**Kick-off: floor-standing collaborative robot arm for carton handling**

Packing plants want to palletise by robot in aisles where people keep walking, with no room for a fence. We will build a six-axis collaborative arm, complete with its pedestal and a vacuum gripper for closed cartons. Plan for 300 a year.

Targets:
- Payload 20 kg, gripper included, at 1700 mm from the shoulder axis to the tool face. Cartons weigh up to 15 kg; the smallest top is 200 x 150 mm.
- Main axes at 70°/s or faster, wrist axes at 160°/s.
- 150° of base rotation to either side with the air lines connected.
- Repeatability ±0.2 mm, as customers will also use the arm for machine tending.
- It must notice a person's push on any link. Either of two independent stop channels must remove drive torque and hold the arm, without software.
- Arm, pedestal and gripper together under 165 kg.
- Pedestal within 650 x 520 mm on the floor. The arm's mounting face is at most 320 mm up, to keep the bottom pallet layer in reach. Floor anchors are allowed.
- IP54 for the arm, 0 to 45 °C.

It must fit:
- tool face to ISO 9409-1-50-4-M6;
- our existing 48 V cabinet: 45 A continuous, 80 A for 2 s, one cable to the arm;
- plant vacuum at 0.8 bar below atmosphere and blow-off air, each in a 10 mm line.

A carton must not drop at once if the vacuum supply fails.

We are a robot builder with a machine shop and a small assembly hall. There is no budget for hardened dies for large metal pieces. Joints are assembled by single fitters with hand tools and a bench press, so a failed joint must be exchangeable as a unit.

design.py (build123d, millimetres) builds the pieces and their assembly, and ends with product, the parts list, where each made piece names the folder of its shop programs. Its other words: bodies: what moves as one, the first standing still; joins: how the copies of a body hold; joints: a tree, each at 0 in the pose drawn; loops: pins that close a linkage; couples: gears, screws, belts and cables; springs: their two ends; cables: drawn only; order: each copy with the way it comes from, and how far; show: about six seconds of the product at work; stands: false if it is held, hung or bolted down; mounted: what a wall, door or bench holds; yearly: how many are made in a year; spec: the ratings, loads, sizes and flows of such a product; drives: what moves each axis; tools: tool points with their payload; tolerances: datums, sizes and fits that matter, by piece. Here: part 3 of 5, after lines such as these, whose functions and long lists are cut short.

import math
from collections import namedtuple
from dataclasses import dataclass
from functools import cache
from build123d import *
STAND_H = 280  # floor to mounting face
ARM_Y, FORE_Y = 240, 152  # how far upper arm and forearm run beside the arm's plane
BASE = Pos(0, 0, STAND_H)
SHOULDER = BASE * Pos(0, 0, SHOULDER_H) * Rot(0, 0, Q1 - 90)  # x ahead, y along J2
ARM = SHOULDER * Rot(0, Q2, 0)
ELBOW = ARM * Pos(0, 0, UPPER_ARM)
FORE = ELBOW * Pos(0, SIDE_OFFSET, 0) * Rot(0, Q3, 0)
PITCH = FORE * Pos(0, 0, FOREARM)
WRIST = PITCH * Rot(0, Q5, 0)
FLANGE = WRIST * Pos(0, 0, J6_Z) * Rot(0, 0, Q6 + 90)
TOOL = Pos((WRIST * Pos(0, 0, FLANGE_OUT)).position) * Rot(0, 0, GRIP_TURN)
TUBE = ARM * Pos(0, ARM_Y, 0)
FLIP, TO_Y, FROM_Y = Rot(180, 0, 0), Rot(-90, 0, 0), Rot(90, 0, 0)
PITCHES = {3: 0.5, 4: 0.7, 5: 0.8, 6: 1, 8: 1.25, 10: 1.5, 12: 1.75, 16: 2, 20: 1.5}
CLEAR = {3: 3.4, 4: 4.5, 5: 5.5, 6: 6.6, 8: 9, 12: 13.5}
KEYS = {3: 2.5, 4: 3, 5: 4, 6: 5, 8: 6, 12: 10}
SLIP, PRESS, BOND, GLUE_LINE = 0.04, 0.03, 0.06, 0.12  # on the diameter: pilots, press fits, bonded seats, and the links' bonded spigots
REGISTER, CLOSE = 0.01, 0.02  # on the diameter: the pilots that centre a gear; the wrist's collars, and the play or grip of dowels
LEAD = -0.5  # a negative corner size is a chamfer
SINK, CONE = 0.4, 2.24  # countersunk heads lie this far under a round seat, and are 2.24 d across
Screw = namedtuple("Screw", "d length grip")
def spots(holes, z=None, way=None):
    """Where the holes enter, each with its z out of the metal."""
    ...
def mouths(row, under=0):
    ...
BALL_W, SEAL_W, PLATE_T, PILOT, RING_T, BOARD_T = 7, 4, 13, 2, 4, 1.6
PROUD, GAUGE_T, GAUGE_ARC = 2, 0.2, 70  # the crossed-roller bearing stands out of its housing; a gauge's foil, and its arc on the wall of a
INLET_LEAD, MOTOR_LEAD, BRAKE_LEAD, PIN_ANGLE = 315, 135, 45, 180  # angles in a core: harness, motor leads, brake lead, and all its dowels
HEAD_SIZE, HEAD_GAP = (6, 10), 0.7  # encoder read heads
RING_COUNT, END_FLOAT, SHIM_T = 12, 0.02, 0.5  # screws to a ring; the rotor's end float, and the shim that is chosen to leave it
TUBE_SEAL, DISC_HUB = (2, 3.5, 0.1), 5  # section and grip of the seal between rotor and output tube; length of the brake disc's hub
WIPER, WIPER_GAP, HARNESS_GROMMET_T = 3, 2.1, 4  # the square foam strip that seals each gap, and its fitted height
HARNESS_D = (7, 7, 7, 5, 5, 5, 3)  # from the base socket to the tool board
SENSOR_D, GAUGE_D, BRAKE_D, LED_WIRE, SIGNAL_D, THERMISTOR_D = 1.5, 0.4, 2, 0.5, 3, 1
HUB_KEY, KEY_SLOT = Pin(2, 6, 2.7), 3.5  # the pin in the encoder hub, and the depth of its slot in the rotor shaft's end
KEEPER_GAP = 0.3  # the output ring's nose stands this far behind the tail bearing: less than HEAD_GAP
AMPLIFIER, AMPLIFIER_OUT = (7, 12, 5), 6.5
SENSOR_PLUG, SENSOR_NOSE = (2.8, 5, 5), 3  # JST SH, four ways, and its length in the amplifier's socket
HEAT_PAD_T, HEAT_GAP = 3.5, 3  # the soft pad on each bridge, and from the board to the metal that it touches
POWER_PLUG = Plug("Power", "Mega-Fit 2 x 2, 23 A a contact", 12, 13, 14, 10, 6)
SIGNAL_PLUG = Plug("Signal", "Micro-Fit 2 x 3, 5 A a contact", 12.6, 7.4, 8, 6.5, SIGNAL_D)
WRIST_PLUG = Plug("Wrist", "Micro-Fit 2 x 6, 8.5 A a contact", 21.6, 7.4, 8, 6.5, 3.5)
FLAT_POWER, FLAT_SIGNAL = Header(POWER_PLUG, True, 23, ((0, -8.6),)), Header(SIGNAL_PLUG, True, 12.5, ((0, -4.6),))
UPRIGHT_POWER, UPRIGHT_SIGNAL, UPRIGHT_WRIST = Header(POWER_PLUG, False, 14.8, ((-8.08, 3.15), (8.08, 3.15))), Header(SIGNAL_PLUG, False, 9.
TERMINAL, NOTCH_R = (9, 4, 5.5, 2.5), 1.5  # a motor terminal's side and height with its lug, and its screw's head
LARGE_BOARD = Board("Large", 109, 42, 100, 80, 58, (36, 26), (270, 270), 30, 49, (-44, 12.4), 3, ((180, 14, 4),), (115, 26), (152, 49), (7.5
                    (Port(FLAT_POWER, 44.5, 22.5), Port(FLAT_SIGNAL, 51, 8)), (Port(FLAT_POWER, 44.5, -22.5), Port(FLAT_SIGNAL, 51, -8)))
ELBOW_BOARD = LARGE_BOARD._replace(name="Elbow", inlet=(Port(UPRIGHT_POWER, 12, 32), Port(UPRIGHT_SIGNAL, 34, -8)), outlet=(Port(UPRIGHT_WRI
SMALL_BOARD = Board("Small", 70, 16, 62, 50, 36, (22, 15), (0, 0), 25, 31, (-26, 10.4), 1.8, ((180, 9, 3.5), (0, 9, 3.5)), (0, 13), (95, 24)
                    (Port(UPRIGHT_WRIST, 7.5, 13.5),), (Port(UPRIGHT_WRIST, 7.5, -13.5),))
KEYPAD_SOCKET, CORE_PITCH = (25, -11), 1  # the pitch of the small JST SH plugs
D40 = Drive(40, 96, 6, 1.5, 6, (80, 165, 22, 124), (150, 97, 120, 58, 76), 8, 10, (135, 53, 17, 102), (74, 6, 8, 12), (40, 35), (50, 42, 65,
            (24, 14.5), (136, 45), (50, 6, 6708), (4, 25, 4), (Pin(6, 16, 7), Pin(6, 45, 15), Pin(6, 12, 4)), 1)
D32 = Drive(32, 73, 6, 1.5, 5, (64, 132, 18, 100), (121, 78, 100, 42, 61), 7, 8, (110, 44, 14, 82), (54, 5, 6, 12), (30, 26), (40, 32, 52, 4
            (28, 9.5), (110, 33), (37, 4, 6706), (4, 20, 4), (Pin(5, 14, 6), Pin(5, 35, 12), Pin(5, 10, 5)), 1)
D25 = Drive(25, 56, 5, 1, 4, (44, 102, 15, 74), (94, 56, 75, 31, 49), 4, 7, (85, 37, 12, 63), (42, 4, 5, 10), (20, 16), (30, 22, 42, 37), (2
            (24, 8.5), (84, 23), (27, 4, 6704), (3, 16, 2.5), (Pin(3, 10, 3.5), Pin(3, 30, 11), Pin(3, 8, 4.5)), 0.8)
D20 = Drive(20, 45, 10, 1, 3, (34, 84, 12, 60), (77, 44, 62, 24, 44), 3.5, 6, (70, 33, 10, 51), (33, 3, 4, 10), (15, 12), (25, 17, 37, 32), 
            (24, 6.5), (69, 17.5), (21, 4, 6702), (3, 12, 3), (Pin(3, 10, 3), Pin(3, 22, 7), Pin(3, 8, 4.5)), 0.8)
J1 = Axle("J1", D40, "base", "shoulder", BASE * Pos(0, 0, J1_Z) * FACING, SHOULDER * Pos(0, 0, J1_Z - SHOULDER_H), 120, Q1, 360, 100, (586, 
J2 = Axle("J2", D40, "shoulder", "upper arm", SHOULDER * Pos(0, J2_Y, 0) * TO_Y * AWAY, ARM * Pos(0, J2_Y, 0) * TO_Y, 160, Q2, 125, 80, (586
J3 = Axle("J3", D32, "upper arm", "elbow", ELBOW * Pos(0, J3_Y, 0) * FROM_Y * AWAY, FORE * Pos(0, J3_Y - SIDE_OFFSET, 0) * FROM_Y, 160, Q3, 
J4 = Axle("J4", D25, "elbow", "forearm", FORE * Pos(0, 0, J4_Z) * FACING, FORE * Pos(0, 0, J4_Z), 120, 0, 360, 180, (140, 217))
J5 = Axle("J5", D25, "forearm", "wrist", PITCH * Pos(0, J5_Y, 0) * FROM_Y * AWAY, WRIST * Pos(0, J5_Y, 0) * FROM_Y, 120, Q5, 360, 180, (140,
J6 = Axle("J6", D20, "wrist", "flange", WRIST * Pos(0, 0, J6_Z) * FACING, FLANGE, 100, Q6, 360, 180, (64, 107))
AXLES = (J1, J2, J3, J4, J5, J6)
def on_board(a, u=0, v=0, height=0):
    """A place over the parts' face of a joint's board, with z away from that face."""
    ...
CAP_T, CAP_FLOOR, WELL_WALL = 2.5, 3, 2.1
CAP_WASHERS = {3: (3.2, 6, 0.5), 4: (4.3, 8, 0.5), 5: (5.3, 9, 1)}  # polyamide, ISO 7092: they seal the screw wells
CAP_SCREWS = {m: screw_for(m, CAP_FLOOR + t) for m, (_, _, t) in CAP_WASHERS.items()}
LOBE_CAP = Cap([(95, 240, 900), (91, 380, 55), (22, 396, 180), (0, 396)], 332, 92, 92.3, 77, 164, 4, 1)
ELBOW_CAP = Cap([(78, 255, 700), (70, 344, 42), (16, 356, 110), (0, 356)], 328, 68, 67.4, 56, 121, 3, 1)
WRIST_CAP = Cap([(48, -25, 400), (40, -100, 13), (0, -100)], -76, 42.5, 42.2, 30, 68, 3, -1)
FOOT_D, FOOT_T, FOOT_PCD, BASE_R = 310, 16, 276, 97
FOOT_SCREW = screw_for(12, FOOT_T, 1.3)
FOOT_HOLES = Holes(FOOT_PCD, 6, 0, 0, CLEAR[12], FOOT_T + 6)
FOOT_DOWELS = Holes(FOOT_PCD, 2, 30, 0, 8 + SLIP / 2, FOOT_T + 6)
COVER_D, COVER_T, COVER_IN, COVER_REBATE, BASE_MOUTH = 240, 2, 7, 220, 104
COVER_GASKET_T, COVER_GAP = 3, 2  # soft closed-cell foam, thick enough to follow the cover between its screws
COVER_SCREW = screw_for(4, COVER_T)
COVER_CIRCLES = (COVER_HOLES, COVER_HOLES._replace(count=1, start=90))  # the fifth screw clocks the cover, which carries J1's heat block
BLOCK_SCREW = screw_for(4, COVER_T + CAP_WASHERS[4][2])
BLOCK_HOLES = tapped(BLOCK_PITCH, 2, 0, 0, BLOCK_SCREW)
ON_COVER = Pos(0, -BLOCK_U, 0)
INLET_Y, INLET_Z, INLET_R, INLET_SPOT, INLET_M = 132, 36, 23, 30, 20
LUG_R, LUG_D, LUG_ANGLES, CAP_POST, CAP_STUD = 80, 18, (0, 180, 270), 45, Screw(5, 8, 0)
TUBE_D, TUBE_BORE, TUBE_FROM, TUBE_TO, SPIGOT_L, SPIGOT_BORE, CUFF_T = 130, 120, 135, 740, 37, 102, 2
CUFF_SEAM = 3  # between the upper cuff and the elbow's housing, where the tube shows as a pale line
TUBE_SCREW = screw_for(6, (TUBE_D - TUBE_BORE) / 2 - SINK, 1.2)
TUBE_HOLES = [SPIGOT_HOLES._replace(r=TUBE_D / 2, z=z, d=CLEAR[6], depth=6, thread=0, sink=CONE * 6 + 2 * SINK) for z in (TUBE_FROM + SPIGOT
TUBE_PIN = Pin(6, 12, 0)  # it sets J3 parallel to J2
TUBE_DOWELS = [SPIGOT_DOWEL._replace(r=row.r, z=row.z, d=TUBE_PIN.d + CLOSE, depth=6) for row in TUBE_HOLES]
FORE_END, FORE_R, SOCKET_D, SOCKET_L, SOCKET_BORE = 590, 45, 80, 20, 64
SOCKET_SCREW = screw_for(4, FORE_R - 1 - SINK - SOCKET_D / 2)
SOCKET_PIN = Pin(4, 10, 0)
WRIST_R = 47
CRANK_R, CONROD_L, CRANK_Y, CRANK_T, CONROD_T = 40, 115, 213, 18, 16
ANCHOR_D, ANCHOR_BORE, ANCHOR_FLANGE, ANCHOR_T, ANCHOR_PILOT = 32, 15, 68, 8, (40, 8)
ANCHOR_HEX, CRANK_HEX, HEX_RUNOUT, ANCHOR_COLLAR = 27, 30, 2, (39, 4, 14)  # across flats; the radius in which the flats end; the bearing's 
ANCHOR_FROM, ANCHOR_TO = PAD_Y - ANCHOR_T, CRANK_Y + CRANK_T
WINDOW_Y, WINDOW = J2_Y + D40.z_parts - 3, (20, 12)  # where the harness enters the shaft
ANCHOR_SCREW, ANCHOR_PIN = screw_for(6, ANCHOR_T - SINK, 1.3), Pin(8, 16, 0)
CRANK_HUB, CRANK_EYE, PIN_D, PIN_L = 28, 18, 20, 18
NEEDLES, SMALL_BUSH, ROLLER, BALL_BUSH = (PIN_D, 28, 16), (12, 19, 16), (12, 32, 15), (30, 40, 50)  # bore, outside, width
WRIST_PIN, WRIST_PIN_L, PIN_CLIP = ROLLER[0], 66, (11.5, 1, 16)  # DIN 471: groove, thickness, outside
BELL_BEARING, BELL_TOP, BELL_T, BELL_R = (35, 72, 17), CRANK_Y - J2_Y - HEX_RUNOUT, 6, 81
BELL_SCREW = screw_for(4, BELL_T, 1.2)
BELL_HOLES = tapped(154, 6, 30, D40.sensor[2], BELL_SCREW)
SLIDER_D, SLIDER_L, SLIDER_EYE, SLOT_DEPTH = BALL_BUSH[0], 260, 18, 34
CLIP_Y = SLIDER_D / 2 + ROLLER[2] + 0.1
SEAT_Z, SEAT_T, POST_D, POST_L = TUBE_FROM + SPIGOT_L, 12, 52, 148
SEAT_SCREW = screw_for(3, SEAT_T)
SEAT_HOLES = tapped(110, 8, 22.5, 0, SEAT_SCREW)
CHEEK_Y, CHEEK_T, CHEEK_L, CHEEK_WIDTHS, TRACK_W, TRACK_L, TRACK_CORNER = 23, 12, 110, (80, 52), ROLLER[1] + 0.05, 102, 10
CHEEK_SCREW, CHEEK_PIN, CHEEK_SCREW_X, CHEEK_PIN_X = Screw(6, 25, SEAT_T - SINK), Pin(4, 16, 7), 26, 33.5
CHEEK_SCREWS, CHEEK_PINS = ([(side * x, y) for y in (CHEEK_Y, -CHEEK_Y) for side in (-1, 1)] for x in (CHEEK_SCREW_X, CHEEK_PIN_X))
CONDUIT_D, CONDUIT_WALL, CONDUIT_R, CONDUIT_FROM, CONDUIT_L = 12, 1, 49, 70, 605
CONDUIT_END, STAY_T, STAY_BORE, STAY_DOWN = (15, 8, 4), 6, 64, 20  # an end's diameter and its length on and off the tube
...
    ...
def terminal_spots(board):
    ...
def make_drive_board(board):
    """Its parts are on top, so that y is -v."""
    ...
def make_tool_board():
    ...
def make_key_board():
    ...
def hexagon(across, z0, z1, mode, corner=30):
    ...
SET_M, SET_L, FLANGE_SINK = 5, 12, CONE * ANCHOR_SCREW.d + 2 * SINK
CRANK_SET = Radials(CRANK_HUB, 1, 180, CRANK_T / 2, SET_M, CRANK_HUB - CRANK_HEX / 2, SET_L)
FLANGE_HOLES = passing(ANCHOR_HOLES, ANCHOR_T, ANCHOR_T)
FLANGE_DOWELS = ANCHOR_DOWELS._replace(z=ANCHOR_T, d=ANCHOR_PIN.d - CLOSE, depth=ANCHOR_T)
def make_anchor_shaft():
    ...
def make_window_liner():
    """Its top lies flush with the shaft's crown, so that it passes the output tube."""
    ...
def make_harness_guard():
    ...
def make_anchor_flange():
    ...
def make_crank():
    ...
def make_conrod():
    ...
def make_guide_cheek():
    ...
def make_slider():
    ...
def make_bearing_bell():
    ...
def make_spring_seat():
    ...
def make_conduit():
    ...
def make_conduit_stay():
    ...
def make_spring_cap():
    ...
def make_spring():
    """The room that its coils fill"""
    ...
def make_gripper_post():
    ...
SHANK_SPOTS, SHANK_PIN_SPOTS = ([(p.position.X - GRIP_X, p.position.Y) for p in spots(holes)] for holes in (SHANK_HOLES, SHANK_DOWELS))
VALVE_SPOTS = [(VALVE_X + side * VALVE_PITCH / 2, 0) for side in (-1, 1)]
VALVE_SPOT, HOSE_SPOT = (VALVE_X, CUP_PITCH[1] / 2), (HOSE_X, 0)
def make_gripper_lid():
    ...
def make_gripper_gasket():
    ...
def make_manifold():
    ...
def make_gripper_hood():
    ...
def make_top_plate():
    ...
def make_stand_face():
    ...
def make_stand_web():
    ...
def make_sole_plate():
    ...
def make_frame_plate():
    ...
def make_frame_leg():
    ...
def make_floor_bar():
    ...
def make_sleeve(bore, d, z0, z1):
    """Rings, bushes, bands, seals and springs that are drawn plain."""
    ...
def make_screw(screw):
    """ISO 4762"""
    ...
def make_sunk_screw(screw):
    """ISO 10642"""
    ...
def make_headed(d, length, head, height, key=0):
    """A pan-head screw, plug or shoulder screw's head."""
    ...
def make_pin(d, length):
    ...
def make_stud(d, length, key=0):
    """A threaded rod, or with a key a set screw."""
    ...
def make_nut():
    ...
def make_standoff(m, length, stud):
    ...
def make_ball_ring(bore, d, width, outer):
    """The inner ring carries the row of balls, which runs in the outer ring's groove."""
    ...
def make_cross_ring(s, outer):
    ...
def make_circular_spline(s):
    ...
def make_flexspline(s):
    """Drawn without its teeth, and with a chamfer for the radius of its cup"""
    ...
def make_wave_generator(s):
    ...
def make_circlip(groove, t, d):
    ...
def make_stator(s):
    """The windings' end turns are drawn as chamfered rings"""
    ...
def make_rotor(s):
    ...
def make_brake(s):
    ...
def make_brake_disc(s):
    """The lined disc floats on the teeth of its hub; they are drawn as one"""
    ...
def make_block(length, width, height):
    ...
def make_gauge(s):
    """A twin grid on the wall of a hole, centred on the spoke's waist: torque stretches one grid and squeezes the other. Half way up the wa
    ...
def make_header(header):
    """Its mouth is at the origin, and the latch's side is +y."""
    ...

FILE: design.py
@cache
def make_plug(plug):
    """It holds by its contacts and latch, whose hook is not drawn"""
    with BuildPart() as part:
        Box(plug.width, plug.t, plug.length, align=UP)
        Box(plug.width - 2 + CLOSE, plug.t - 2 + CLOSE, plug.nose, align=DOWN)
        extrude(outline([(plug.t / 2, 2), (plug.t / 2 + 1, 2), (plug.t / 2 + 1, -4), (plug.t / 2 + 2.5, -4), (plug.t / 2 + 3.5, plug.length), (plug.t / 2 + 2, plug.length), (plug.t / 2 + 1.5, 4), (plug.t / 2, 4)], Plane.YZ), 2, both=True)
    return part.part


@cache
def make_terminal():
    """Drawn with its ring lug and screw"""
    side, height, head, head_h = TERMINAL
    with BuildPart() as terminal:
        Box(side, side, height, align=UP)
        turned([(0, height), (head / 2, height), (head / 2, height + head_h, -0.5), (0, height + head_h)])
        hexagon(KEYS[3], height + 1, height + head_h, Mode.SUBTRACT)
    return terminal.part


@cache
def make_socket(m, length, flange, height):
    """A round panel socket with its thread toward -z."""
    with BuildPart() as socket:
        turned([(0, -length), (m / 2, -length, LEAD), (m / 2, 0), (flange / 2, 0), (flange / 2, 2), (flange / 2 - 1.5, 2), (flange / 2 - 1.5, height, LEAD), (flange / 2 - 3, height), (flange / 2 - 3, height / 2), (0, height / 2)])
    return socket.part


@cache
def make_crank_pin():
    with BuildPart() as pin:
        turned([(0, -CRANK_T), (8, -CRANK_T, -1), (8, 0), (PIN_D / 2 - 0.005, 0), (PIN_D / 2 - 0.005, PIN_L), (15, PIN_L), (15, PIN_L + 14, -1), (0, PIN_L + 14)])
        hexagon(10, PIN_L + 6, PIN_L + 14, Mode.SUBTRACT)
    return pin.part


@cache
def make_wrist_pin():
    r, end, (groove, t, _) = WRIST_PIN / 2, WRIST_PIN_L / 2, PIN_CLIP
    half = [(r, CLIP_Y), (groove / 2, CLIP_Y), (groove / 2, CLIP_Y + t + 0.1), (r, CLIP_Y + t + 0.1), (r, end, LEAD), (0, end)]
    with BuildPart() as pin:
        turned([*half, *[(x, -z, *corner) for x, z, *corner in half[::-1]]])
    return pin.part


@cache
def make_roller(outer):
    """The inner ring with its side washers and needles, or the tyre that runs between them."""
    bore, d, width = ROLLER
    play = 0.05 * outer
    needles, washer, side = bore / 2 + 4 + play, d / 2 - 3.5 + play, 1.5 + play
    edge, inset = (d / 2, 0.5) if outer else (bore / 2 + CLOSE / 2, 0)
    half = [(needles, side), (washer, side), (washer, inset), (edge, inset, -0.3)]
    with BuildPart() as part:
        turned([*half, *[(x, width - z, *corner) for x, z, *corner in half[::-1]]])
    return part.part


@cache
def make_conduit_end():
    """It covers the tube's edge and grips the harness."""
    (d, on, off), tube, bore = CONDUIT_END, CONDUIT_D / 2 - 0.2, HARNESS_D[2] / 2
    with BuildPart() as end:
        turned([(tube, -on), (d / 2, -on), (d / 2, off, 1.5), (bore, off, 2), (bore, 0), (tube, 0)])
    return end.part


@cache
def make_cup_valve():
    """The ball that shuts it when its cup is not covered is not drawn"""
    across, height = CUP_VALVE
    with BuildPart() as valve:
        hexagon(across, -height, 0, Mode.ADD)
        Cylinder(5, 8, align=UP)
        drill([Pos(0, 0, 8)], 5, height + 8)
        drill([Pos(0, 0, -height) * FLIP], 10, 9)
    return valve.part


@cache
def make_cup():
    r, top, neck = CUP_D / 2, -CUP_VALVE[1], CUP_VALVE[0] / 2
    step = (CUP_H + top - CUP_NECK) / (2 * CUP_FOLDS - 1)
    folds = [(r - CUP_FOLD * (k % 2), top - CUP_NECK - step * (k + 1)) for k in range(2 * CUP_FOLDS - 1)]
    hollow, roof = r - CUP_FOLD - 1.5, top - CUP_NECK - step
    with BuildPart() as cup:
        turned([(2.5, top + 7), (5, top + 7), (5, top), (neck, top), (neck, top - CUP_NECK), *folds, (r - 1.5, -CUP_H), (hollow, step - CUP_H), (hollow, roof), (2.5, roof)])
    return cup.part


@cache
def make_check_valve():
    """Its poppet is not drawn"""
    with BuildPart() as valve:
        hexagon(HOSE_D, CHECK_VALVE_H - 10, CHECK_VALVE_H, Mode.ADD)
        turned([(0, -LID_T), (8, -LID_T), (8, 0), (10, 0), (10, CHECK_VALVE_H), (0, CHECK_VALVE_H)])
        drill([Pos(0, 0, CHECK_VALVE_H)], 12, CHECK_VALVE_H + LID_T)
        drill([Pos(0, 0, CHECK_VALVE_H)], 16, 12)
    return valve.part


@cache
def make_hose_fitting():
    foot = CHECK_VALVE_H
    with BuildPart() as fitting:
        hexagon(HOSE_D, foot, foot + 10, Mode.ADD)
        turned([(0, foot - 9), (8, foot - 9), (8, foot), (10, foot), (10, STEM_H), (0, STEM_H)])
        drill([Pos(0, 0, STEM_H)], 12, STEM_H)
        with BuildSketch(Plane.XY.offset(STEM_H)):
            Circle(10)
            Circle(6, mode=Mode.SUBTRACT)
        revolve(axis=Axis((STEM_BEND, 0, STEM_H), (0, 1, 0)), revolution_arc=STEM_TURN)
    return fitting.part


@cache
def make_air_fitting():
    """A tall push-in fitting; the poppet that keeps the vacuum from its line is not drawn"""
    r, collet = AIR_BODY / 2, AIR_H - 4
    with BuildPart() as fitting:
        turned([(0, -LID_T), (AIR_M / 2, -LID_T), (AIR_M / 2, 0), (r - 0.5, 0), (r - 0.5, collet, -1), (r - 2, collet), (r - 2, AIR_H - 2), (r - 1, AIR_H - 2), (r - 1, AIR_H), (0, AIR_H)])
        hexagon(AIR_BODY, CHECK_VALVE_H - 10, CHECK_VALVE_H, Mode.ADD)
        drill([Pos(0, 0, AIR_H)], 6, AIR_H + LID_T)
        drill([Pos(0, 0, AIR_H)], LINE_D, 16)
    return fitting.part


@cache
def make_union():
    with BuildPart() as union:
        hexagon(17, 0, 8, Mode.ADD)
        turned([(0, -10), (UNION_M / 2, -10), (UNION_M / 2, 4), (8, 4), (8, UNION_H, -1), (0, UNION_H)])
        drill([Pos(0, 0, UNION_H)], 8, UNION_H + 10)
    return union.part


@cache
def make_grommet():
    r = GROMMET_D / 2
    with BuildPart() as grommet:
        turned([(2, 2), (r + 1.5, 2, 1), (r + 1.5, 0.2), (r, 0.2), (r, -HOOD_T - 0.3), (r + 1, -HOOD_T - 0.3), (r - 0.5, -HOOD_T - 2.5), (2, -HOOD_T - 2.5)])
    return grommet.part


@cache
def make_valve():
    length, width, height = VALVE_SIZE
    with BuildPart() as valve:
        extrude(outline(rounded_plate(length, width + 4, 4)), 6)
        extrude(outline(rounded_plate(VALVE_PITCH - 10, width, 6)), height)
        drill([Pos(x - VALVE_X, y, 6) for x, y in VALVE_SPOTS], CLEAR[4], 6)
    return valve.part


def strap_eye(d):
    return d / 2 + STRAP_T + HOSE_D / 2 + 0.5


@cache
def make_strap(d):
    with BuildPart() as strap:
        with BuildSketch():
            Circle(d / 2 + STRAP_T)
            with Locations((strap_eye(d), 0)):
                Circle(HOSE_D / 2 + 0.5 + STRAP_T)
                Circle(HOSE_D / 2 + 0.5, mode=Mode.SUBTRACT)
            Circle(d / 2, mode=Mode.SUBTRACT)
        extrude(amount=STRAP_W / 2, both=True)
    return strap.part


def make_band(s):
    return make_sleeve(2 * s.band_r, 2 * s.skin, s.gap, s.gap + s.band_w)


def make_shaft_seal(s):
    z = s.z_motor - PILOT + BALL_W + 0.5
    return make_sleeve(s.shaft[0], s.shaft[3], z, z + SEAL_W)


def make_rotor_bearing(s, outer):
    return make_ball_ring(s.shaft[0], s.shaft[2], BALL_W, outer)


def make_shim(s):
    z = s.z_rear + PILOT - BALL_W - END_FLOAT
    return make_sleeve(s.shaft[2] - 5, s.shaft[2] - 0.2, z - SHIM_T, z)


def make_wiper(s):
    z = s.gap - WIPER_GAP
    return make_sleeve(2 * (s.wiper_r - WIPER), 2 * s.wiper_r, z, z + WIPER)


def make_washer(bore, d, t):
    return make_sleeve(bore, d, 0, t)


def make_tube_seal(s):
    z = s.z_nose - 0.5
    return make_sleeve(s.tube[0], s.tube[0] + 2 * TUBE_SEAL[0] + TUBE_SEAL[2], z - TUBE_SEAL[1], z)


def make_tail_bearing(s, outer):
    return make_ball_ring(s.tube[0], *s.tail[:2], outer)


def make_dowel(pin):
    return make_pin(pin.d, pin.length)


def make_motor_ring(s):
    return make_sleeve(s.shaft[0] + 4, s.board.motor_ring, s.z_tail, s.z_motor_ring)


@cache
def make_output_ring(s):
    """Its nose keeps the tail bearing, and with it the encoder hub, from creeping toward the read heads."""
    r, tube, back, nose = s.board.output_ring / 2, s.tube[0] / 2, s.z_output_ring - RING_T, s.z_tail - KEEPER_GAP
    with BuildPart() as part:
        turned([(tube - 0.5, back), (r, back), (r, s.z_output_ring), (tube + 1, s.z_output_ring), (tube + 1, nose), (tube + 0.1, nose), (tube + 0.1, s.z_output_ring), (tube - 0.5, s.z_output_ring)])
    return part.part


def make_lead_bush(s):
    """It stands half a millimetre out of both faces of the rear plate."""
    return make_sleeve(s.board.bush[0], s.board.bush[1] - BOND, -s.lead_hole.depth - 0.5, 0.5)


def make_heat_pad(board):
    start, end, width = board.bridge
    return make_block(end - start, width, HEAT_PAD_T)


@cache
def make_o_ring(bore, cord):
    """Its round cord is drawn as an octagon"""
    with BuildPart() as o_ring:
        with BuildSketch(Plane.YZ), Locations(((bore + cord) / 2, 0)):
            RegularPolygon(cord / 2, 8, major_radius=False, rotation=22.5)
        revolve()
    return o_ring.part


@cache
def make_amplifier():
    """Potted, with the socket for the sensor's lead in its top."""
    across, width, _ = SENSOR_PLUG
    with BuildPart() as amplifier:
        Box(*AMPLIFIER, align=UP)
        with Locations((0, 0, AMPLIFIER[2])):
            Box(across - CLOSE, width - CLOSE, SENSOR_NOSE, align=DOWN, mode=Mode.SUBTRACT)
    return amplifier.part


@cache
def make_potting():
    """It fills the groove round the three wires, as far as the LED strip."""
    start, end = LED_GROOVE.inner + D20.web_holes.d / 2, LED_BORE / 2 - LED_T - 0.1
    with BuildPart() as potting:
        with Locations(((start + end) / 2, 0, LED_TOP)):
            Box(end - start, LED_GROOVE.width, LED_GROOVE.depth, align=DOWN)
            with GridLocations(0, CORE_PITCH, 1, 3):
                Box(end - start, LED_WIRE, LED_WIRE, align=DOWN, mode=Mode.SUBTRACT)
    return potting.part


# ================================================================ places
def housed(s, part, places=(Location(),)):
    return [axle.fixed * place * part for axle in AXLES if axle.drive is s for place in places]


def driven(s, part, places=(Location(),)):
    return [axle.out * place * part for axle in AXLES if axle.drive is s for place in places]


def bearing_places(s):
    return [Pos(0, 0, s.z_motor - PILOT), Pos(0, 0, s.z_rear + PILOT - BALL_W)]


def rim_places(s):
    return mouths(s.rim_holes._replace(r=s.band_r), SINK)


def dowel_places(s):
    """Of the seat's, the hub's and the rim's dowel."""
    faces = (spots(s.seat_dowel)[0], spots(s.sensor_dowel, PROUD)[0], mouths(s.rim_dowel._replace(r=s.sensor[0] / 2))[0] * FLIP)
    return [[face * Pos(0, 0, pin.proud - pin.length)] for face, pin in zip(faces, s.pins)]


def key_place(s):
    return mouths(s.key_hole, s.key_hole.depth + HUB_KEY.proud)[0]


def o_ring_places(s):
    """Before and behind the circular spline, and under the crossed-roller bearing."""
    return [Pos(0, 0, z + way * s.o_ring_h / 2) for z, way in ((s.z_spline, 1), (s.z_front, -1), (s.z_cross, 1))]


def amplifier_place(a, height=0):
    return a.out * Rot(0, 0, 90) * Pos(a.drive.tube[0] / 2 + AMPLIFIER_OUT, 0, a.drive.z_web + height)


def gauge_places(s):
    return spots(s.web_holes._replace(count=4))


def head_place(s, k):
    return Rot(0, 0, INLET_LEAD + s.board.heads[k]) * Pos(s.board.tracks[k], 0, s.z_board)


def port_place(a, port):
    """The mouth of a header."""
    if port.header.flat:
        return on_board(a, port.u, port.v, port.header.plug.t / 2) * Rot(0, 90, 90)
    return on_board(a, port.u, port.v, port.header.length) * Rot(0, 0, 180 * (port.v > 0))


PORTS = [(a, port) for a in AXLES for port in a.drive.board.inlet + a.drive.board.outlet]


def header_name(header):
    return f"{'Flat' if header.flat else 'Upright'} {header.plug.name.lower()} header"


def headers(header):
    return [port_place(a, port) * make_header(header) for a, port in PORTS if port.header is header]


def plugs(plug):
    return [port_place(a, port) * make_plug(plug) for a, port in PORTS if port.header.plug is plug]


def cap_frame(name):
    return CAP_ENDS[name][1] * CAP_ENDS[name][2].frame


def cap_wells(name, lift=0):
    return [cap_frame(name) * p for p in spots(CAP_ENDS[name][2].holes[0], CAP_FLOOR + lift)]


WAIST_D = 2 * WAIST[2] + 1.5
BOARD_SCREW, VALVE_SCREW, HOOD_SCREW, KEY_SCREW = Screw(3, 6, BOARD_T), Screw(4, 10, 6), Screw(3.9, 32, 0), Screw(2.9, 8, BOARD_T)
KEYS_FRAME, INLET, ANCHOR_PLATE = cap_frame("Wrist"), BASE * Pos(0, INLET_Y, INLET_Z) * TO_Y, SHOULDER * PAD
SEAT, SOLE, TOP, COVER = TUBE * Pos(0, 0, SEAT_Z), Pos(0, 0, FRAME_H), Pos(0, 0, STAND_H - TOP_T), BASE * FLIP * Pos(0, 0, -COVER_IN)
PIN_SIDES = [TUBE * Pos(0, 0, PIN_Z) * side for side in (TO_Y, FROM_Y)]
CONDUIT = TUBE * Pos(0, CONDUIT_R, CONDUIT_FROM)
TUBE_SCREWS = [TUBE * p for row in TUBE_HOLES for p in mouths(row, SINK)]
SOCKET_SCREWS = [FORE * FORE_ENDS[1].frame * p for p in mouths(SOCKET_ROW, SINK)]
TOOL_SOCKET_PLACES = [FLANGE * mouths(row)[0] for row in TOOL_SOCKETS]
SET_SCREW = CRANK * mouths(CRANK_SET._replace(r=(CRANK_HEX + CLOSE) / 2 + SET_L))[0]
TUBE_PINS = [TUBE * mouths(row, SINK + TUBE_PIN.length)[0] for row in TUBE_DOWELS]
FORE_PIN = FORE * FORE_ENDS[1].frame * mouths(FORE_ENDS[1].dowel, SINK + SOCKET_PIN.length)[0]

if __name__ == "__main__":
    assembly = Compound(children=[
        *[Pos(0, y, 0) * make_floor_bar() for y in (-LEG_OUT, LEG_OUT)],  # Floor bar
        *[Pos(x, y, FLOOR_T) * make_frame_leg() for x, y in LEG_SPOTS],  # Frame leg
        Pos(0, 0, FRAME_H - FRAME_T) * make_frame_plate(),  # Frame plate-1
        SOLE * make_sole_plate(),  # Sole plate-1
        *[SOLE * Pos(x, y, SOLE_T) * make_screw(SOLE_SCREW) for x, y in SOLE_SPOTS],  # Sole screw
        *[SOLE * Pos(0, y, SOLE_T) * FROM_Y * make_stand_face() for y in (STAND_T - FACE_Y, FACE_Y)],  # Pedestal face
        *[SOLE * Pos(x - STAND_T / 2, 0, SOLE_T) * Rot(0, 0, 90) * FROM_Y * make_stand_web() for x in (-WEB_X, WEB_X)],  # Pedestal web
        TOP * make_top_plate(),  # Top plate-1

        *[BASE * p * Pos(0, 0, -12) * make_pin(8, 24) for p in spots(FOOT_DOWELS)],  # Foot dowel
        *[BASE * p * make_screw(FOOT_SCREW) for p in spots(FOOT_HOLES, FOOT_T)],  # Foot screw
        BASE * make_base(),  # Base-1
        BASE * FLIP * Pos(0, 0, -COVER_IN - COVER_GAP) * make_base_gasket(),  # Base gasket-1
        COVER * make_base_cover(),  # Base cover-1
        *[BASE * FLIP * p * make_screw(COVER_SCREW) for holes in COVER_CIRCLES for p in spots(holes, COVER_T - COVER_IN)],  # Cover screw
        COVER * ON_COVER * make_heat_block(),  # Heat block-1
        *[COVER * ON_COVER * p * make_washer(*CAP_WASHERS[BLOCK_SCREW.d]) for p in spots(BLOCK_HOLES, COVER_T)],  # Block washer
        *[COVER * ON_COVER * p * make_screw(BLOCK_SCREW) for p in spots(BLOCK_HOLES, BLOCK_SCREW.grip)],  # Block screw
        INLET * make_socket(INLET_M, 12, 27, 24),  # Arm socket-1
        SHOULDER * make_shoulder(),  # Shoulder housing-1
        SHOULDER * make_seam_foam(),  # Seam foam-1
        SHOULDER * make_shoulder_cap(),  # Shoulder cap-1
        *[SHOULDER * p * Pos(0, 0, -CAP_POST) * make_standoff(CAP_STUD.d, CAP_POST, CAP_STUD.length) for p in CROWN_BOSSES],  # Cap standoff
        *[SHOULDER * p * Pos(0, 0, CAP_FLOOR) * make_washer(*CAP_WASHERS[CAP_STUD.d]) for p in CROWN_BOSSES],  # Shoulder cap washer
        *[SHOULDER * p * Pos(0, 0, CAP_SCREWS[CAP_STUD.d].grip) * make_screw(CAP_SCREWS[CAP_STUD.d]) for p in CROWN_BOSSES],  # Shoulder cap screw
        ARM * make_lobe(),  # Upper arm root-1
        TUBE * make_arm_tube(),  # Upper arm tube-1
        *[p * make_sunk_screw(TUBE_SCREW) for p in TUBE_SCREWS],  # Tube screw
        *[p * make_dowel(TUBE_PIN) for p in TUBE_PINS],  # Tube dowel
        *[TUBE * Pos(0, 0, z) * make_sleeve(TUBE_D, TUBE_D + 2 * CUFF_T, 0, SPIGOT_L) for z in (TUBE_FROM, TUBE_TO - SPIGOT_L - CUFF_SEAM)],  # Cuff band
        ELBOW * make_elbow_housing(),  # Elbow housing-1
        FORE * make_elbow_link(),  # Elbow link-1
        FORE * make_forearm(),  # Forearm-1
        *[p * make_sunk_screw(SOCKET_SCREW) for p in SOCKET_SCREWS],  # Forearm screw
        FORE_PIN * make_dowel(SOCKET_PIN),  # Forearm dowel-1
        FORE * Pos(0, FORE_Y, FORE_END) * make_sleeve(2 * FORE_R - 2, 2 * FORE_R, -SOCKET_L, 0),  # Forearm band-1
        PITCH * make_pitch_housing(),  # Pitch housing-1
        WRIST * make_wrist_housing(),  # Wrist housing-1
        cap_frame("Lobe") * make_cap("Lobe"),  # Lobe cap-1
        cap_frame("Lobe") * make_gasket("Lobe"),  # Lobe gasket-1
        *[p * make_washer(*CAP_WASHERS[LOBE_CAP.m]) for p in cap_wells("Lobe")],  # Lobe cap washer
        *[p * make_screw(CAP_SCREWS[LOBE_CAP.m]) for p in cap_wells("Lobe", CAP_WASHERS[LOBE_CAP.m][2])],  # Lobe cap screw
        cap_frame("Elbow") * make_cap("Elbow"),  # Elbow cap-1
        cap_frame("Elbow") * make_gasket("Elbow"),  # Elbow gasket-1
        *[p * make_washer(*CAP_WASHERS[ELBOW_CAP.m]) for p in cap_wells("Elbow")],  # Elbow cap washer
        *[p * make_screw(CAP_SCREWS[ELBOW_CAP.m]) for p in cap_wells("Elbow", CAP_WASHERS[ELBOW_CAP.m][2])],  # Elbow cap screw
        cap_frame("Wrist") * make_cap("Wrist"),  # Wrist cap-1
        cap_frame("Wrist") * make_gasket("Wrist"),  # Wrist gasket-1
        *[p * make_washer(*CAP_WASHERS[WRIST_CAP.m]) for p in cap_wells("Wrist")],  # Wrist cap washer
        *[p * make_screw(CAP_SCREWS[WRIST_CAP.m]) for p in cap_wells("Wrist", CAP_WASHERS[WRIST_CAP.m][2])],  # Wrist cap screw
        KEYS_FRAME * Pos(0, 0, KEY_TOP) * make_keypad(),  # Keypad-1
        KEYS_FRAME * Pos(0, 0, KEY_BOARD_Z - BOARD_T) * make_key_board(),  # Keypad board-1
        *[KEYS_FRAME * p * make_headed(2.9, KEY_SCREW.length, 5.5, 2.4) for p in spots(KEY_SCREWS, KEY_BOARD_Z - BOARD_T, -1)],  # Keypad screw
        *housed(D40, make_gear_case(D40)),  # Gear case 40
        *housed(D40, make_front_plate(D40)),  # Front plate 40
        *housed(D40, make_motor_case(D40)),  # Motor case 40
        *housed(D40, make_rear_plate(D40)),  # Rear plate 40
        *housed(D40, make_rotor_shaft(D40)),  # Rotor shaft 40
        *driven(D40, make_output_hub(D40)),  # Output hub 40
        *driven(D40, make_output_tube(D40)),  # Output tube 40
        *driven(D40, make_torque_sensor(D40)),  # Torque sensor 40
        J1.out * Pos(0, 0, -1) * make_harness_grommet(D40),  # Harness grommet 40-1
        *housed(D40, make_gap_ring(D40)),  # Gap ring 40
        *housed(D40, make_wiper(D40)),  # Gap wiper 40
        J1.out * make_band(D40),  # Base band-1
        J2.out * make_band(D40),  # Band 40-1
        *housed(D40, make_cross_ring(D40, True)),  # Cross roller outer ring 40
        *driven(D40, make_cross_ring(D40, False)),  # Cross roller inner ring 40
        *housed(D40, make_circular_spline(D40)),  # Circular spline 40
        *housed(D40, make_o_ring(D40.case_bore, D40.cord), o_ring_places(D40)[:2]),  # Spline O-ring 40
        *housed(D40, make_o_ring(D40.registers[0], D40.cord), o_ring_places(D40)[2:]),  # Case O-ring 40
        *driven(D40, make_flexspline(D40)),  # Flexspline 40
        *housed(D40, make_wave_generator(D40)),  # Wave generator 40
        *housed(D40, make_circlip(*D40.circlip), [Pos(0, 0, D40.z_spline)]),  # Circlip 40
        *housed(D40, make_shaft_seal(D40)),  # Shaft seal 40
        *housed(D40, make_rotor_bearing(D40, True), bearing_places(D40)),  # Bearing outer ring 40
        *housed(D40, make_rotor_bearing(D40, False), bearing_places(D40)),  # Bearing inner ring 40
        *housed(D40, make_shim(D40)),  # Shim 40
        *housed(D40, make_stator(D40)),  # Stator 40
        *housed(D40, make_lead_bush(D40), spots(D40.lead_hole)),  # Lead bush 40
        *housed(D40, make_rotor(D40)),  # Rotor 40
        *housed(D40, make_brake(D40)),  # Brake 40
        *housed(D40, make_brake_disc(D40)),  # Brake disc 40
        *housed(D40, make_tube_seal(D40)),  # Tube seal 40
        *housed(D40, make_encoder_hub(D40)),  # Encoder hub 40
        *housed(D40, make_tail_bearing(D40, True), [Pos(0, 0, D40.z_tail)]),  # Tail bearing outer ring 40
        *driven(D40, make_tail_bearing(D40, False), [Pos(0, 0, D40.z_tail)]),  # Tail bearing inner ring 40
        *housed(D40, make_motor_ring(D40)),  # Motor encoder ring 40
        *driven(D40, make_output_ring(D40)),  # Output encoder ring 40
        *housed(D40, make_screw(D40.ring_screw), spots(D40.ring_holes, PROUD)),  # Ring screw 40
        *driven(D40, make_screw(D40.hub_screw), spots(D40.hub_holes, D40.z_web, 1)),  # Hub screw 40
        *driven(D40, make_screw(D40.flex_screw), spots(D40.flex_holes, D40.z_hub - D40.boss[1])),  # Flexspline screw 40
        *housed(D40, make_screw(D40.tie_screw), spots(D40.tie_holes, D40.z_brake)),  # Tie screw 40
        *housed(D40, make_screw(D40.brake_screw), spots(D40.brake_holes, D40.z_brake - D40.brake_screw.grip)),  # Brake screw 40
        *driven(D40, make_sunk_screw(D40.rim_screw), rim_places(D40)),  # Rim screw 40
        *housed(D40, make_screw(D40.keep_screw), spots(D40.keep_holes, PROUD - D40.keep[2])),  # Case screw 40
        *housed(D40, make_dowel(D40.pins[0]), dowel_places(D40)[0]),  # Seat dowel 40
        *driven(D40, make_dowel(D40.pins[1]), dowel_places(D40)[1]),  # Hub dowel 40
        *driven(D40, make_dowel(D40.pins[2]), dowel_places(D40)[2]),  # Rim dowel 40
        *driven(D40, make_gauge(D40), gauge_places(D40)),  # Strain gauge 40
        *housed(D32, make_gear_case(D32)),  # Gear case 32
        *housed(D32, make_front_plate(D32)),  # Front plate 32
        *housed(D32, make_motor_case(D32)),  # Motor case 32
        *housed(D32, make_rear_plate(D32)),  # Rear plate 32
        *housed(D32, make_rotor_shaft(D32)),  # Rotor shaft 32
        *driven(D32, make_output_hub(D32)),  # Output hub 32
        *driven(D32, make_output_tube(D32)),  # Output tube 32
        *driven(D32, make_torque_sensor(D32)),  # Torque sensor 32
        *driven(D32, make_harness_grommet(D32), [Pos(0, 0, -1)]),  # Harness grommet 32
        *housed(D32, make_gap_ring(D32)),  # Gap ring 32
        *housed(D32, make_wiper(D32)),  # Gap wiper 32
        *driven(D32, make_band(D32)),  # Band 32
        *housed(D32, make_cross_ring(D32, True)),  # Cross roller outer ring 32
        *driven(D32, make_cross_ring(D32, False)),  # Cross roller inner ring 32
        *housed(D32, make_circular_spline(D32)),  # Circular spline 32
        *housed(D32, make_o_ring(D32.case_bore, D32.cord), o_ring_places(D32)[:2]),  # Spline O-ring 32
        *housed(D32, make_o_ring(D32.registers[0], D32.cord), o_ring_places(D32)[2:]),  # Case O-ring 32
        *driven(D32, make_flexspline(D32)),  # Flexspline 32
        *housed(D32, make_wave_generator(D32)),  # Wave generator 32
        *housed(D32, make_circlip(*D32.circlip), [Pos(0, 0, D32.z_spline)]),  # Circlip 32
        *housed(D32, make_shaft_seal(D32)),  # Shaft seal 32
        *housed(D32, make_rotor_bearing(D32, True), bearing_places(D32)),  # Bearing outer ring 32
        *housed(D32, make_rotor_bearing(D32, False), bearing_places(D32)),  # Bearing inner ring 32
        *housed(D32, make_shim(D32)),  # Shim 32
        *housed(D32, make_stator(D32)),  # Stator 32
        *housed(D32, make_lead_bush(D32), spots(D32.lead_hole)),  # Lead bush 32
        *housed(D32, make_rotor(D32)),  # Rotor 32
        *housed(D32, make_brake(D32)),  # Brake 32
        *housed(D32, make_brake_disc(D32)),  # Brake disc 32
        *housed(D32, make_tube_seal(D32)),  # Tube seal 32
        *housed(D32, make_encoder_hub(D32)),  # Encoder hub 32
        *housed(D32, make_tail_bearing(D32, True), [Pos(0, 0, D32.z_tail)]),  # Tail bearing outer ring 32
        *driven(D32, make_tail_bearing(D32, False), [Pos(0, 0, D32.z_tail)]),  # Tail bearing inner ring 32
        *housed(D32, make_motor_ring(D32)),  # Motor encoder ring 32
        *driven(D32, make_output_ring(D32)),  # Output encoder ring 32
        *housed(D32, make_screw(D32.ring_screw), spots(D32.ring_holes, PROUD)),  # Ring screw 32
        *driven(D32, make_screw(D32.hub_screw), spots(D32.hub_holes, D32.z_web, 1)),  # Hub screw 32
        *driven(D32, make_screw(D32.flex_screw), spots(D32.flex_holes, D32.z_hub - D32.boss[1])),  # Flexspline screw 32
        *housed(D32, make_screw(D32.tie_screw), spots(D32.tie_holes, D32.z_brake)),  # Tie screw 32
        *housed(D32, make_screw(D32.brake_screw), spots(D32.brake_holes, D32.z_brake - D32.brake_screw.grip)),  # Brake screw 32
        *driven(D32, make_sunk_screw(D32.rim_screw), rim_places(D32)),  # Rim screw 32
        *housed(D32, make_screw(D32.keep_screw), spots(D32.keep_holes, PROUD - D32.keep[2])),  # Case screw 32
        *housed(D32, make_dowel(D32.pins[0]), dowel_places(D32)[0]),  # Seat dowel 32
        *driven(D32, make_dowel(D32.pins[1]), dowel_places(D32)[1]),  # Hub dowel 32
        *driven(D32, make_dowel(D32.pins[2]), dowel_places(D32)[2]),  # Rim dowel 32
        *driven(D32, make_gauge(D32), gauge_places(D32)),  # Strain gauge 32
        *housed(D25, make_gear_case(D25)),  # Gear case 25
        *housed(D25, make_front_plate(D25)),  # Front plate 25
        *housed(D25, make_motor_case(D25)),  # Motor case 25
        *housed(D25, make_rear_plate(D25)),  # Rear plate 25
        *housed(D25, make_rotor_shaft(D25)),  # Rotor shaft 25
        *driven(D25, make_output_hub(D25)),  # Output hub 25
        *driven(D25, make_output_tube(D25)),  # Output tube 25
        *driven(D25, make_torque_sensor(D25)),  # Torque sensor 25
        *driven(D25, make_harness_grommet(D25), [Pos(0, 0, -1)]),  # Harness grommet 25
        *housed(D25, make_gap_ring(D25)),  # Gap ring 25
        *housed(D25, make_wiper(D25)),  # Gap wiper 25
        *driven(D25, make_band(D25)),  # Band 25
        *housed(D25, make_cross_ring(D25, True)),  # Cross roller outer ring 25
        *driven(D25, make_cross_ring(D25, False)),  # Cross roller inner ring 25
        *housed(D25, make_circular_spline(D25)),  # Circular spline 25
        *housed(D25, make_o_ring(D25.case_bore, D25.cord), o_ring_places(D25)[:2]),  # Spline O-ring 25
        *housed(D25, make_o_ring(D25.registers[0], D25.cord), o_ring_places(D25)[2:]),  # Case O-ring 25
        *driven(D25, make_flexspline(D25)),  # Flexspline 25
        *housed(D25, make_wave_generator(D25)),  # Wave generator 25
        *housed(D25, make_circlip(*D25.circlip), [Pos(0, 0, D25.z_spline)]),  # Circlip 25
        *housed(D25, make_shaft_seal(D25)),  # Shaft seal 25
        *housed(D25, make_rotor_bearing(D25, True), bearing_places(D25)),  # Bearing outer ring 25
        *housed(D25, make_rotor_bearing(D25, False), bearing_places(D25)),  # Bearing inner ring 25
        *housed(D25, make_shim(D25)),  # Shim 25
        *housed(D25, make_stator(D25)),  # Stator 25
        *housed(D25, make_lead_bush(D25), spots(D25.lead_hole)),  # Lead bush 25
        *housed(D25, make_rotor(D25)),  # Rotor 25
        *housed(D25, make_brake(D25)),  # Brake 25
        *housed(D25, make_brake_disc(D25)),  # Brake disc 25
        *housed(D25, make_tube_seal(D25)),  # Tube seal 25
        *housed(D25, make_encoder_hub(D25)),  # Encoder hub 25
        *housed(D25, make_tail_bearing(D25, True), [Pos(0, 0, D25.z_tail)]),  # Tail bearing outer ring 25
        *driven(D25, make_tail_bearing(D25, False), [Pos(0, 0, D25.z_tail)]),  # Tail bearing inner ring 25
        *housed(D25, make_motor_ring(D25)),  # Motor encoder ring 25
        *driven(D25, make_output_ring(D25)),  # Output encoder ring 25
        *housed(D25, make_screw(D25.ring_screw), spots(D25.ring_holes, PROUD)),  # Ring screw 25
        *driven(D25, make_screw(D25.hub_screw), spots(D25.hub_holes, D25.z_web, 1)),  # Hub screw 25
        *driven(D25, make_screw(D25.flex_screw), spots(D25.flex_holes, D25.z_hub - D25.boss[1])),  # Flexspline screw 25
        *housed(D25, make_screw(D25.tie_screw), spots(D25.tie_holes, D25.z_brake)),  # Tie screw 25
        *housed(D25, make_screw(D25.brake_screw), spots(D25.brake_holes, D25.z_brake - D25.brake_screw.grip)),  # Brake screw 25
        *driven(D25, make_sunk_screw(D25.rim_screw), rim_places(D25)),  # Rim screw 25
        *housed(D25, make_screw(D25.keep_screw), spots(D25.keep_holes, PROUD - D25.keep[2])),  # Case screw 25
        *housed(D25, make_dowel(D25.pins[0]), dowel_places(D25)[0]),  # Seat dowel 25
        *driven(D25, make_dowel(D25.pins[1]), dowel_places(D25)[1]),  # Hub dowel 25
        *driven(D25, make_dowel(D25.pins[2]), dowel_places(D25)[2]),  # Rim dowel 25
        *driven(D25, make_gauge(D25), gauge_places(D25)),  # Strain gauge 25
        *housed(D20, make_gear_case(D20)),  # Gear case 20
        *housed(D20, make_front_plate(D20)),  # Front plate 20
        *housed(D20, make_motor_case(D20)),  # Motor case 20
        *housed(D20, make_rear_plate(D20)),  # Rear plate 20
        *housed(D20, make_rotor_shaft(D20)),  # Rotor shaft 20
        *driven(D20, make_output_hub(D20)),  # Output hub 20
        *driven(D20, make_output_tube(D20)),  # Output tube 20
        *driven(D20, make_torque_sensor(D20)),  # Torque sensor 20
        *driven(D20, make_harness_grommet(D20), [Pos(0, 0, -1)]),  # Harness grommet 20
        *driven(D20, make_band(D20)),  # Band 20
        *housed(D20, make_cross_ring(D20, True)),  # Cross roller outer ring 20
        *driven(D20, make_cross_ring(D20, False)),  # Cross roller inner ring 20
        *housed(D20, make_circular_spline(D20)),  # Circular spline 20
        *housed(D20, make_o_ring(D20.case_bore, D20.cord), o_ring_places(D20)[:2]),  # Spline O-ring 20
        *housed(D20, make_o_ring(D20.registers[0], D20.cord), o_ring_places(D20)[2:]),  # Case O-ring 20
        *driven(D20, make_flexspline(D20)),  # Flexspline 20
        *housed(D20, make_wave_generator(D20)),  # Wave generator 20
        *housed(D20, make_circlip(*D20.circlip), [Pos(0, 0, D20.z_spline)]),  # Circlip 20
        *housed(D20, make_shaft_seal(D20)),  # Shaft seal 20
        *housed(D20, make_rotor_bearing(D20, True), bearing_places(D20)),  # Bearing outer ring 20
        *housed(D20, make_rotor_bearing(D20, False), bearing_places(D20)),  # Bearing inner ring 20
        *housed(D20, make_shim(D20)),  # Shim 20
        *housed(D20, make_stator(D20)),  # Stator 20
        *housed(D20, make_lead_bush(D20), spots(D20.lead_hole)),  # Lead bush 20
        *housed(D20, make_rotor(D20)),  # Rotor 20
        *housed(D20, make_brake(D20)),  # Brake 20
        *housed(D20, make_brake_disc(D20)),  # Brake disc 20
        *housed(D20, make_tube_seal(D20)),  # Tube seal 20
        *housed(D20, make_encoder_hub(D20)),  # Encoder hub 20
        *housed(D20, make_tail_bearing(D20, True), [Pos(0, 0, D20.z_tail)]),  # Tail bearing outer ring 20
        *driven(D20, make_tail_bearing(D20, False), [Pos(0, 0, D20.z_tail)]),  # Tail bearing inner ring 20
        *housed(D20, make_motor_ring(D20)),  # Motor encoder ring 20
        *driven(D20, make_output_ring(D20)),  # Output encoder ring 20
        *housed(D20, make_screw(D20.ring_screw), spots(D20.ring_holes, PROUD)),  # Ring screw 20
        *driven(D20, make_screw(D20.hub_screw), spots(D20.hub_holes, D20.z_web, 1)),  # Hub screw 20
        *driven(D20, make_screw(D20.flex_screw), spots(D20.flex_holes, D20.z_hub - D20.boss[1])),  # Flexspline screw 20
        *housed(D20, make_screw(D20.tie_screw), spots(D20.tie_holes, D20.z_brake)),  # Tie screw 20
        *housed(D20, make_screw(D20.brake_screw), spots(D20.brake_holes, D20.z_brake - D20.brake_screw.grip)),  # Brake screw 20
        *driven(D20, make_sunk_screw(D20.rim_screw), rim_places(D20)),  # Rim screw 20
        *housed(D20, make_screw(D20.keep_screw), spots(D20.keep_holes, PROUD - D20.keep[2])),  # Case screw 20
        *housed(D20, make_dowel(D20.pins[0]), dowel_places(D20)[0]),  # Seat dowel 20
        *driven(D20, make_dowel(D20.pins[1]), dowel_places(D20)[1]),  # Hub dowel 20
        *driven(D20, make_dowel(D20.pins[2]), dowel_places(D20)[2]),  # Rim dowel 20
        *driven(D20, make_gauge(D20), gauge_places(D20)),  # Strain gauge 20
        *[on_board(a, height=-BOARD_T) * make_drive_board(LARGE_BOARD) for a in (J1, J2)],  # Large drive board
        on_board(J3, height=-BOARD_T) * make_drive_board(ELBOW_BOARD),  # Elbow drive board-1
        *[on_board(a, height=-BOARD_T) * make_drive_board(SMALL_BOARD) for a in (J4, J5, J6)],  # Small drive board
        *[on_board(a, *spot) * make_terminal() for a in AXLES for spot in terminal_spots(a.drive.board)],  # Motor terminal
        *headers(FLAT_POWER),  # Flat power header
        *headers(FLAT_SIGNAL),  # Flat signal header
        *headers(UPRIGHT_POWER),  # Upright power header
        *headers(UPRIGHT_SIGNAL),  # Upright signal header
        *headers(UPRIGHT_WRIST),  # Upright wrist header
        *plugs(POWER_PLUG),  # Power plug
        *plugs(SIGNAL_PLUG),  # Signal plug
        *plugs(WRIST_PLUG),  # Wrist plug
        *[a.fixed * p * make_standoff(3, LARGE_BOARD.standoff, 5) for a in AXLES[:3] for p in spots(a.drive.post_holes)],  # Large standoff
        *[a.fixed * p * make_standoff(3, SMALL_BOARD.standoff, 5) for a in AXLES[3:] for p in spots(a.drive.post_holes)],  # Small standoff
        *[a.fixed * p * make_screw(BOARD_SCREW) for a in AXLES for p in spots(a.drive.post_holes, a.drive.z_board - BOARD_T)],  # Board screw
        *[a.fixed * head_place(a.drive, 0) * make_block(*HEAD_SIZE, 10 - HEAD_GAP) for a in AXLES],  # Motor read head
        *[a.fixed * head_place(a.drive, 1) * make_block(*HEAD_SIZE, 5 - HEAD_GAP) for a in AXLES],  # Output read head
        *[amplifier_place(a) * make_amplifier() for a in AXLES],  # Gauge amplifier
        *[amplifier_place(a, AMPLIFIER[2] - SENSOR_NOSE) * make_block(*SENSOR_PLUG) for a in AXLES],  # Sensor plug
        *[a.fixed * key_place(a.drive) * make_dowel(HUB_KEY) for a in AXLES],  # Hub key
        *[on_board(a, sum(LARGE_BOARD.bridge[:2]) / 2) * make_heat_pad(LARGE_BOARD) for a in AXLES[:3]],  # Large heat pad
        *[on_board(a, sum(SMALL_BOARD.bridge[:2]) / 2) * make_heat_pad(SMALL_BOARD) for a in AXLES[3:]],  # Small heat pad
        ANCHOR * make_anchor_shaft(),  # Anchor shaft-1
        ANCHOR * Pos(0, ANCHOR_D / 2, WINDOW_Y) * TO_Y * Rot(0, 0, 90) * make_window_liner(),  # Window liner-1
        ANCHOR * Pos(0, 0, ANCHOR_TO) * make_harness_guard(),  # Harness guard-1
        ANCHOR_PLATE * make_anchor_flange(),  # Anchor flange-1
        ANCHOR_PLATE * Pos(0, 0, ANCHOR_T) * make_headed(ANCHOR_BORE + 2 * PRESS, 8, 30, 1.5),  # Anchor plug-1
        *[ANCHOR_PLATE * p * make_sunk_screw(ANCHOR_SCREW) for p in spots(FLANGE_HOLES, ANCHOR_SCREW.grip)],  # Anchor screw
        *[ANCHOR_PLATE * p * Pos(0, 0, -ANCHOR_PIN.length) * make_dowel(ANCHOR_PIN) for p in spots(FLANGE_DOWELS)],  # Anchor dowel
        SET_SCREW * make_stud(SET_M, SET_L, 2.5),  # Set screw-1
        J2.out * make_bearing_bell(),  # Bearing bell-1
        *[J2.out * p * make_screw(BELL_SCREW) for p in spots(BELL_HOLES, D40.sensor[2] + BELL_T)],  # Bell screw
        J2.out * Pos(0, 0, BELL_TOP - BELL_BEARING[2]) * make_ball_ring(*BELL_BEARING, True),  # Crank bearing outer ring-1
        J2.out * Pos(0, 0, BELL_TOP - BELL_BEARING[2]) * make_ball_ring(*BELL_BEARING, False),  # Crank bearing inner ring-1
        CRANK * make_crank(),  # Crank-1
        CRANK * Pos(CRANK_R, 0, CRANK_T) * make_crank_pin(),  # Crank pin-1
        CONROD * make_conrod(),  # Connecting rod-1
        CONROD * make_sleeve(PIN_D + CLOSE, NEEDLES[1] + PRESS, -NEEDLES[2] / 2, NEEDLES[2] / 2),  # Big end bearing-1
        CONROD * Pos(CONROD_L, 0, 0) * make_sleeve(WRIST_PIN + CLOSE, SMALL_BUSH[1] + PRESS, -SMALL_BUSH[2] / 2, SMALL_BUSH[2] / 2),  # Small end bush-1
        SLIDER * make_slider(),  # Slider-1
        PIN_SIDES[0] * make_wrist_pin(),  # Wrist pin-1
        *[side * Pos(0, 0, SLIDER_D / 2) * make_roller(False) for side in PIN_SIDES],  # Roller inner ring

        *[side * Pos(0, 0, SLIDER_D / 2) * make_roller(True) for side in PIN_SIDES],  # Roller tyre
        *[side * Pos(0, 0, CLIP_Y) * make_circlip(*PIN_CLIP) for side in PIN_SIDES],  # Wrist pin circlip
        SLIDER * Pos(0, 0, SLIDER_L + ROD_L - ROD_IN) * make_stud(16, ROD_L),  # Spring rod-1
        SLIDER * Pos(0, 0, SLIDER_L) * make_nut(),  # Lock nut-1
        SEAT * make_spring_seat(),  # Spring seat-1
        SEAT * make_sleeve(SLIDER_D + SLIP, BALL_BUSH[1] + PRESS, POST_L - BALL_BUSH[2], POST_L),  # Slider bush-1
        *[SEAT * Pos(0, y, 0) * FROM_Y * make_guide_cheek() for y in (CHEEK_Y, -CHEEK_Y)],  # Guide cheek
        *[SEAT * Pos(x, y, CHEEK_PIN.proud - CHEEK_PIN.length) * make_dowel(CHEEK_PIN) for x, y in CHEEK_PINS],  # Cheek dowel
        *[SEAT * Pos(x, y, CHEEK_SCREW.grip) * make_sunk_screw(CHEEK_SCREW) for x, y in CHEEK_SCREWS],  # Cheek screw
        *[SEAT * p * make_screw(SEAT_SCREW) for p in spots(SEAT_HOLES, SEAT_T)],  # Seat screw
        SEAT * Pos(0, 0, SEAT_T) * make_spring(),  # Balance spring-1
        CONDUIT * make_conduit(),  # Harness conduit-1
        *[CONDUIT * mouth * make_conduit_end() for mouth in (FLIP, Pos(0, 0, CONDUIT_L))],  # Conduit end
        TUBE * Pos(0, 0, CONDUIT_FROM + CONDUIT_L - STAY_DOWN) * make_conduit_stay(),  # Conduit stay-1
        SPRING_TOP * make_spring_cap(),  # Spring cap-1
        *[SPRING_TOP * Pos(0, 0, SEAT_T + k * NUT_T) * make_nut() for k in range(2)],  # Preload nut
        J6.fixed * make_sleeve(2 * (WRIST_R - 0.5 - WIPER), 2 * (WRIST_R - 0.5), 0, LIGHT_WIPER),  # Light ring wiper-1
        FLANGE * make_light_ring(),  # Light ring-1
        FLANGE * make_sleeve(LED_BORE - 2 * LED_T, LED_BORE - BOND, LED_TOP - LED_W, LED_TOP),  # LED strip-1
        FLANGE * Rot(0, 0, LED_LEAD) * make_potting(),  # Lead potting-1
        FLANGE * make_tool_flange(),  # Tool flange-1
        FLANGE * Pos(0, 0, FLOOR_Z - TOOL_POST) * FLIP * make_tool_board(),  # Tool board-1
        FLANGE * Pos(*TOOL_PAD_AT, FLOOR_Z - TOOL_POST) * make_block(*TOOL_PAD),  # Tool heat pad-1
        *[FLANGE * p * make_standoff(3, TOOL_POST, 5) for p in spots(TOOL_POST_HOLES)],  # Tool standoff
        *[FLANGE * p * make_screw(BOARD_SCREW) for p in spots(TOOL_POST_HOLES, FLOOR_Z - TOOL_POST - BOARD_T)],  # Tool board screw
        *[p * make_socket(8, 7, 11.5, 9) for p in TOOL_SOCKET_PLACES],  # Tool socket
        TOOL * make_gripper_post(),  # Gripper post-1
        TOOL * Pos(TOOL_DOWEL.pcd / 2, 0, -7) * make_pin(6, 14),  # Tool dowel-1
        *[TOOL * p * make_screw(POST_SCREW) for p in spots(TOOL_HOLES, -POST_SCREW.grip, -1)],  # Post screw
        LID * make_gripper_lid(),  # Gripper lid-1
        MANIFOLD * Pos(0, 0, MANIFOLD_T) * make_gripper_gasket(),  # Gripper gasket-1
        *[MANIFOLD * Pos(x, y, MANIFOLD_T) * make_washer(*LIMITER) for x, y in LID_SPOTS],  # Limiter washer
        MANIFOLD * make_manifold(),  # Manifold-1
        LID * Pos(0, 0, LID_T) * make_gripper_hood(),  # Gripper hood-1
        LID * Pos(VALVE_X, 0, LID_T) * make_valve(),  # Vacuum valve-1
        LID * Pos(*HOSE_SPOT, LID_T) * make_check_valve(),  # Check valve-1
        LID * Pos(*HOSE_SPOT, LID_T) * make_hose_fitting(),  # Hose fitting-1
        LID * Pos(*AIR_SPOT, LID_T) * make_air_fitting(),  # Blow-off fitting-1
        *[LID * Pos(x, y, LID_T) * make_screw(LID_SCREW) for x, y in LID_SPOTS],  # Lid screw
        *[LID * Pos(x, y, LID_T + VALVE_SCREW.grip) * make_screw(VALVE_SCREW) for x, y in VALVE_SPOTS],  # Valve screw
        *[LID * Pos(x, y, LID_T - SHANK_PIN.proud) * make_dowel(SHANK_PIN) for x, y in SHANK_PIN_SPOTS],  # Shank dowel
        *[LID * Pos(x, y, 0) * FLIP * make_washer(*SHANK_WASHER) for x, y in SHANK_SPOTS],  # Shank washer
        *[LID * Pos(x, y, -SHANK_WASHER[2]) * FLIP * make_screw(SHANK_SCREW) for x, y in SHANK_SPOTS],  # Shank screw
        *[MANIFOLD * Pos(x, y, 0) * FLIP * make_headed(3.9, HOOD_SCREW.length, 7.5, 2.8) for x, y in HOOD_SPOTS],  # Hood screw
        *[MANIFOLD * Pos(x, y, 0) * make_cup_valve() for x, y in CUP_SPOTS],  # Cup valve
        *[MANIFOLD * Pos(x, y, 0) * make_cup() for x, y in CUP_SPOTS],  # Suction cup
        LID * Pos(GROMMET_X, 0, LID_T + GROMMET_Z) * make_grommet(),  # Grommet-1
        *[TOP * Pos(x, y, TOP_T) * make_union() for x, y in UNION_SPOTS],  # Line union
        ARM_STRAP * make_strap(TUBE_D),  # Arm strap-1
        FORE_STRAP * make_strap(WAIST_D),  # Forearm strap-1
    ])


# ================================================================ product
DARK, GREY, SILVER = "#262b35 paint", "#b4b8b3 paint", "#bfc2bd paint"
DARK_PLASTIC, DARK_RUBBER = "#262b35 plastic", "#262b35 rubber"
AL, CAST, STEEL = "aluminium 6061-T6", "aluminium A356", "alloy steel 42CrMo4"


def at(frame, x=0, y=0, z=0):
    return [round(v, 3) for v in (frame * Pos(x, y, z)).position]


def dowel_seat(frame, holes):
    """The anchor's three dowels go in at once: their holes lie within 0.03 of true, from the seating face and the pilot."""
    datums = [at(frame, ANCHOR_FLANGE / 2 - 1.5), at(frame, ANCHOR_PILOT[0] / 2, 0, -ANCHOR_PILOT[1] / 2)]
    return {"datums": datums, "features": [{"at": at(frame * p, z=-ANCHOR_T / 2), "d": holes.d, "size": "H7", "position": 0.03} for p in spots(holes)]}


def way(frame, x=0, y=0, z=1):
    return [round(v, 6) for v in ((frame * Pos(x, y, z)).position - frame.position).normalized()]


def copies(name, count, first=0):
    return [f"{name}-{first + k + 1}" for k in range(count)]


def made(name, material, finish, **more):
    return {name: {"folder": name.lower().replace(" ", "_"), "material": material, "finish": finish, **more}}


def bought(name, what, finish="steel", grams=None, material=None, threads=None):
    more = {"grams": grams, "material": material, "threads": threads}
    return {name: {"bought": what, "finish": finish, **{k: v for k, v in more.items() if v}}}


def thread(male, d, z0, z1, pitch=None):
    return {"male": male, "d": d, "pitch": pitch or PITCHES[d], "from": [0, 0, z0], "to": [0, 0, z1]}


def screws(name, screw, kind="ISO4762"):
    return {name: {"bought": f"{kind} M{screw.d}x{screw.length}", "finish": "blackened steel"}}


def dowels(name, pin):
    return {name: {"bought": f"ISO2338 {pin.d}x{pin.length}"}}


def standoff(name, m, length, stud, metal="brass"):
    return bought(name, f"hexagon standoff M{m} x {length}, male-female", metal, material=metal, threads=[thread(True, m, 0, -stud), thread(False, m, length, max(length - 9, 0.5))])
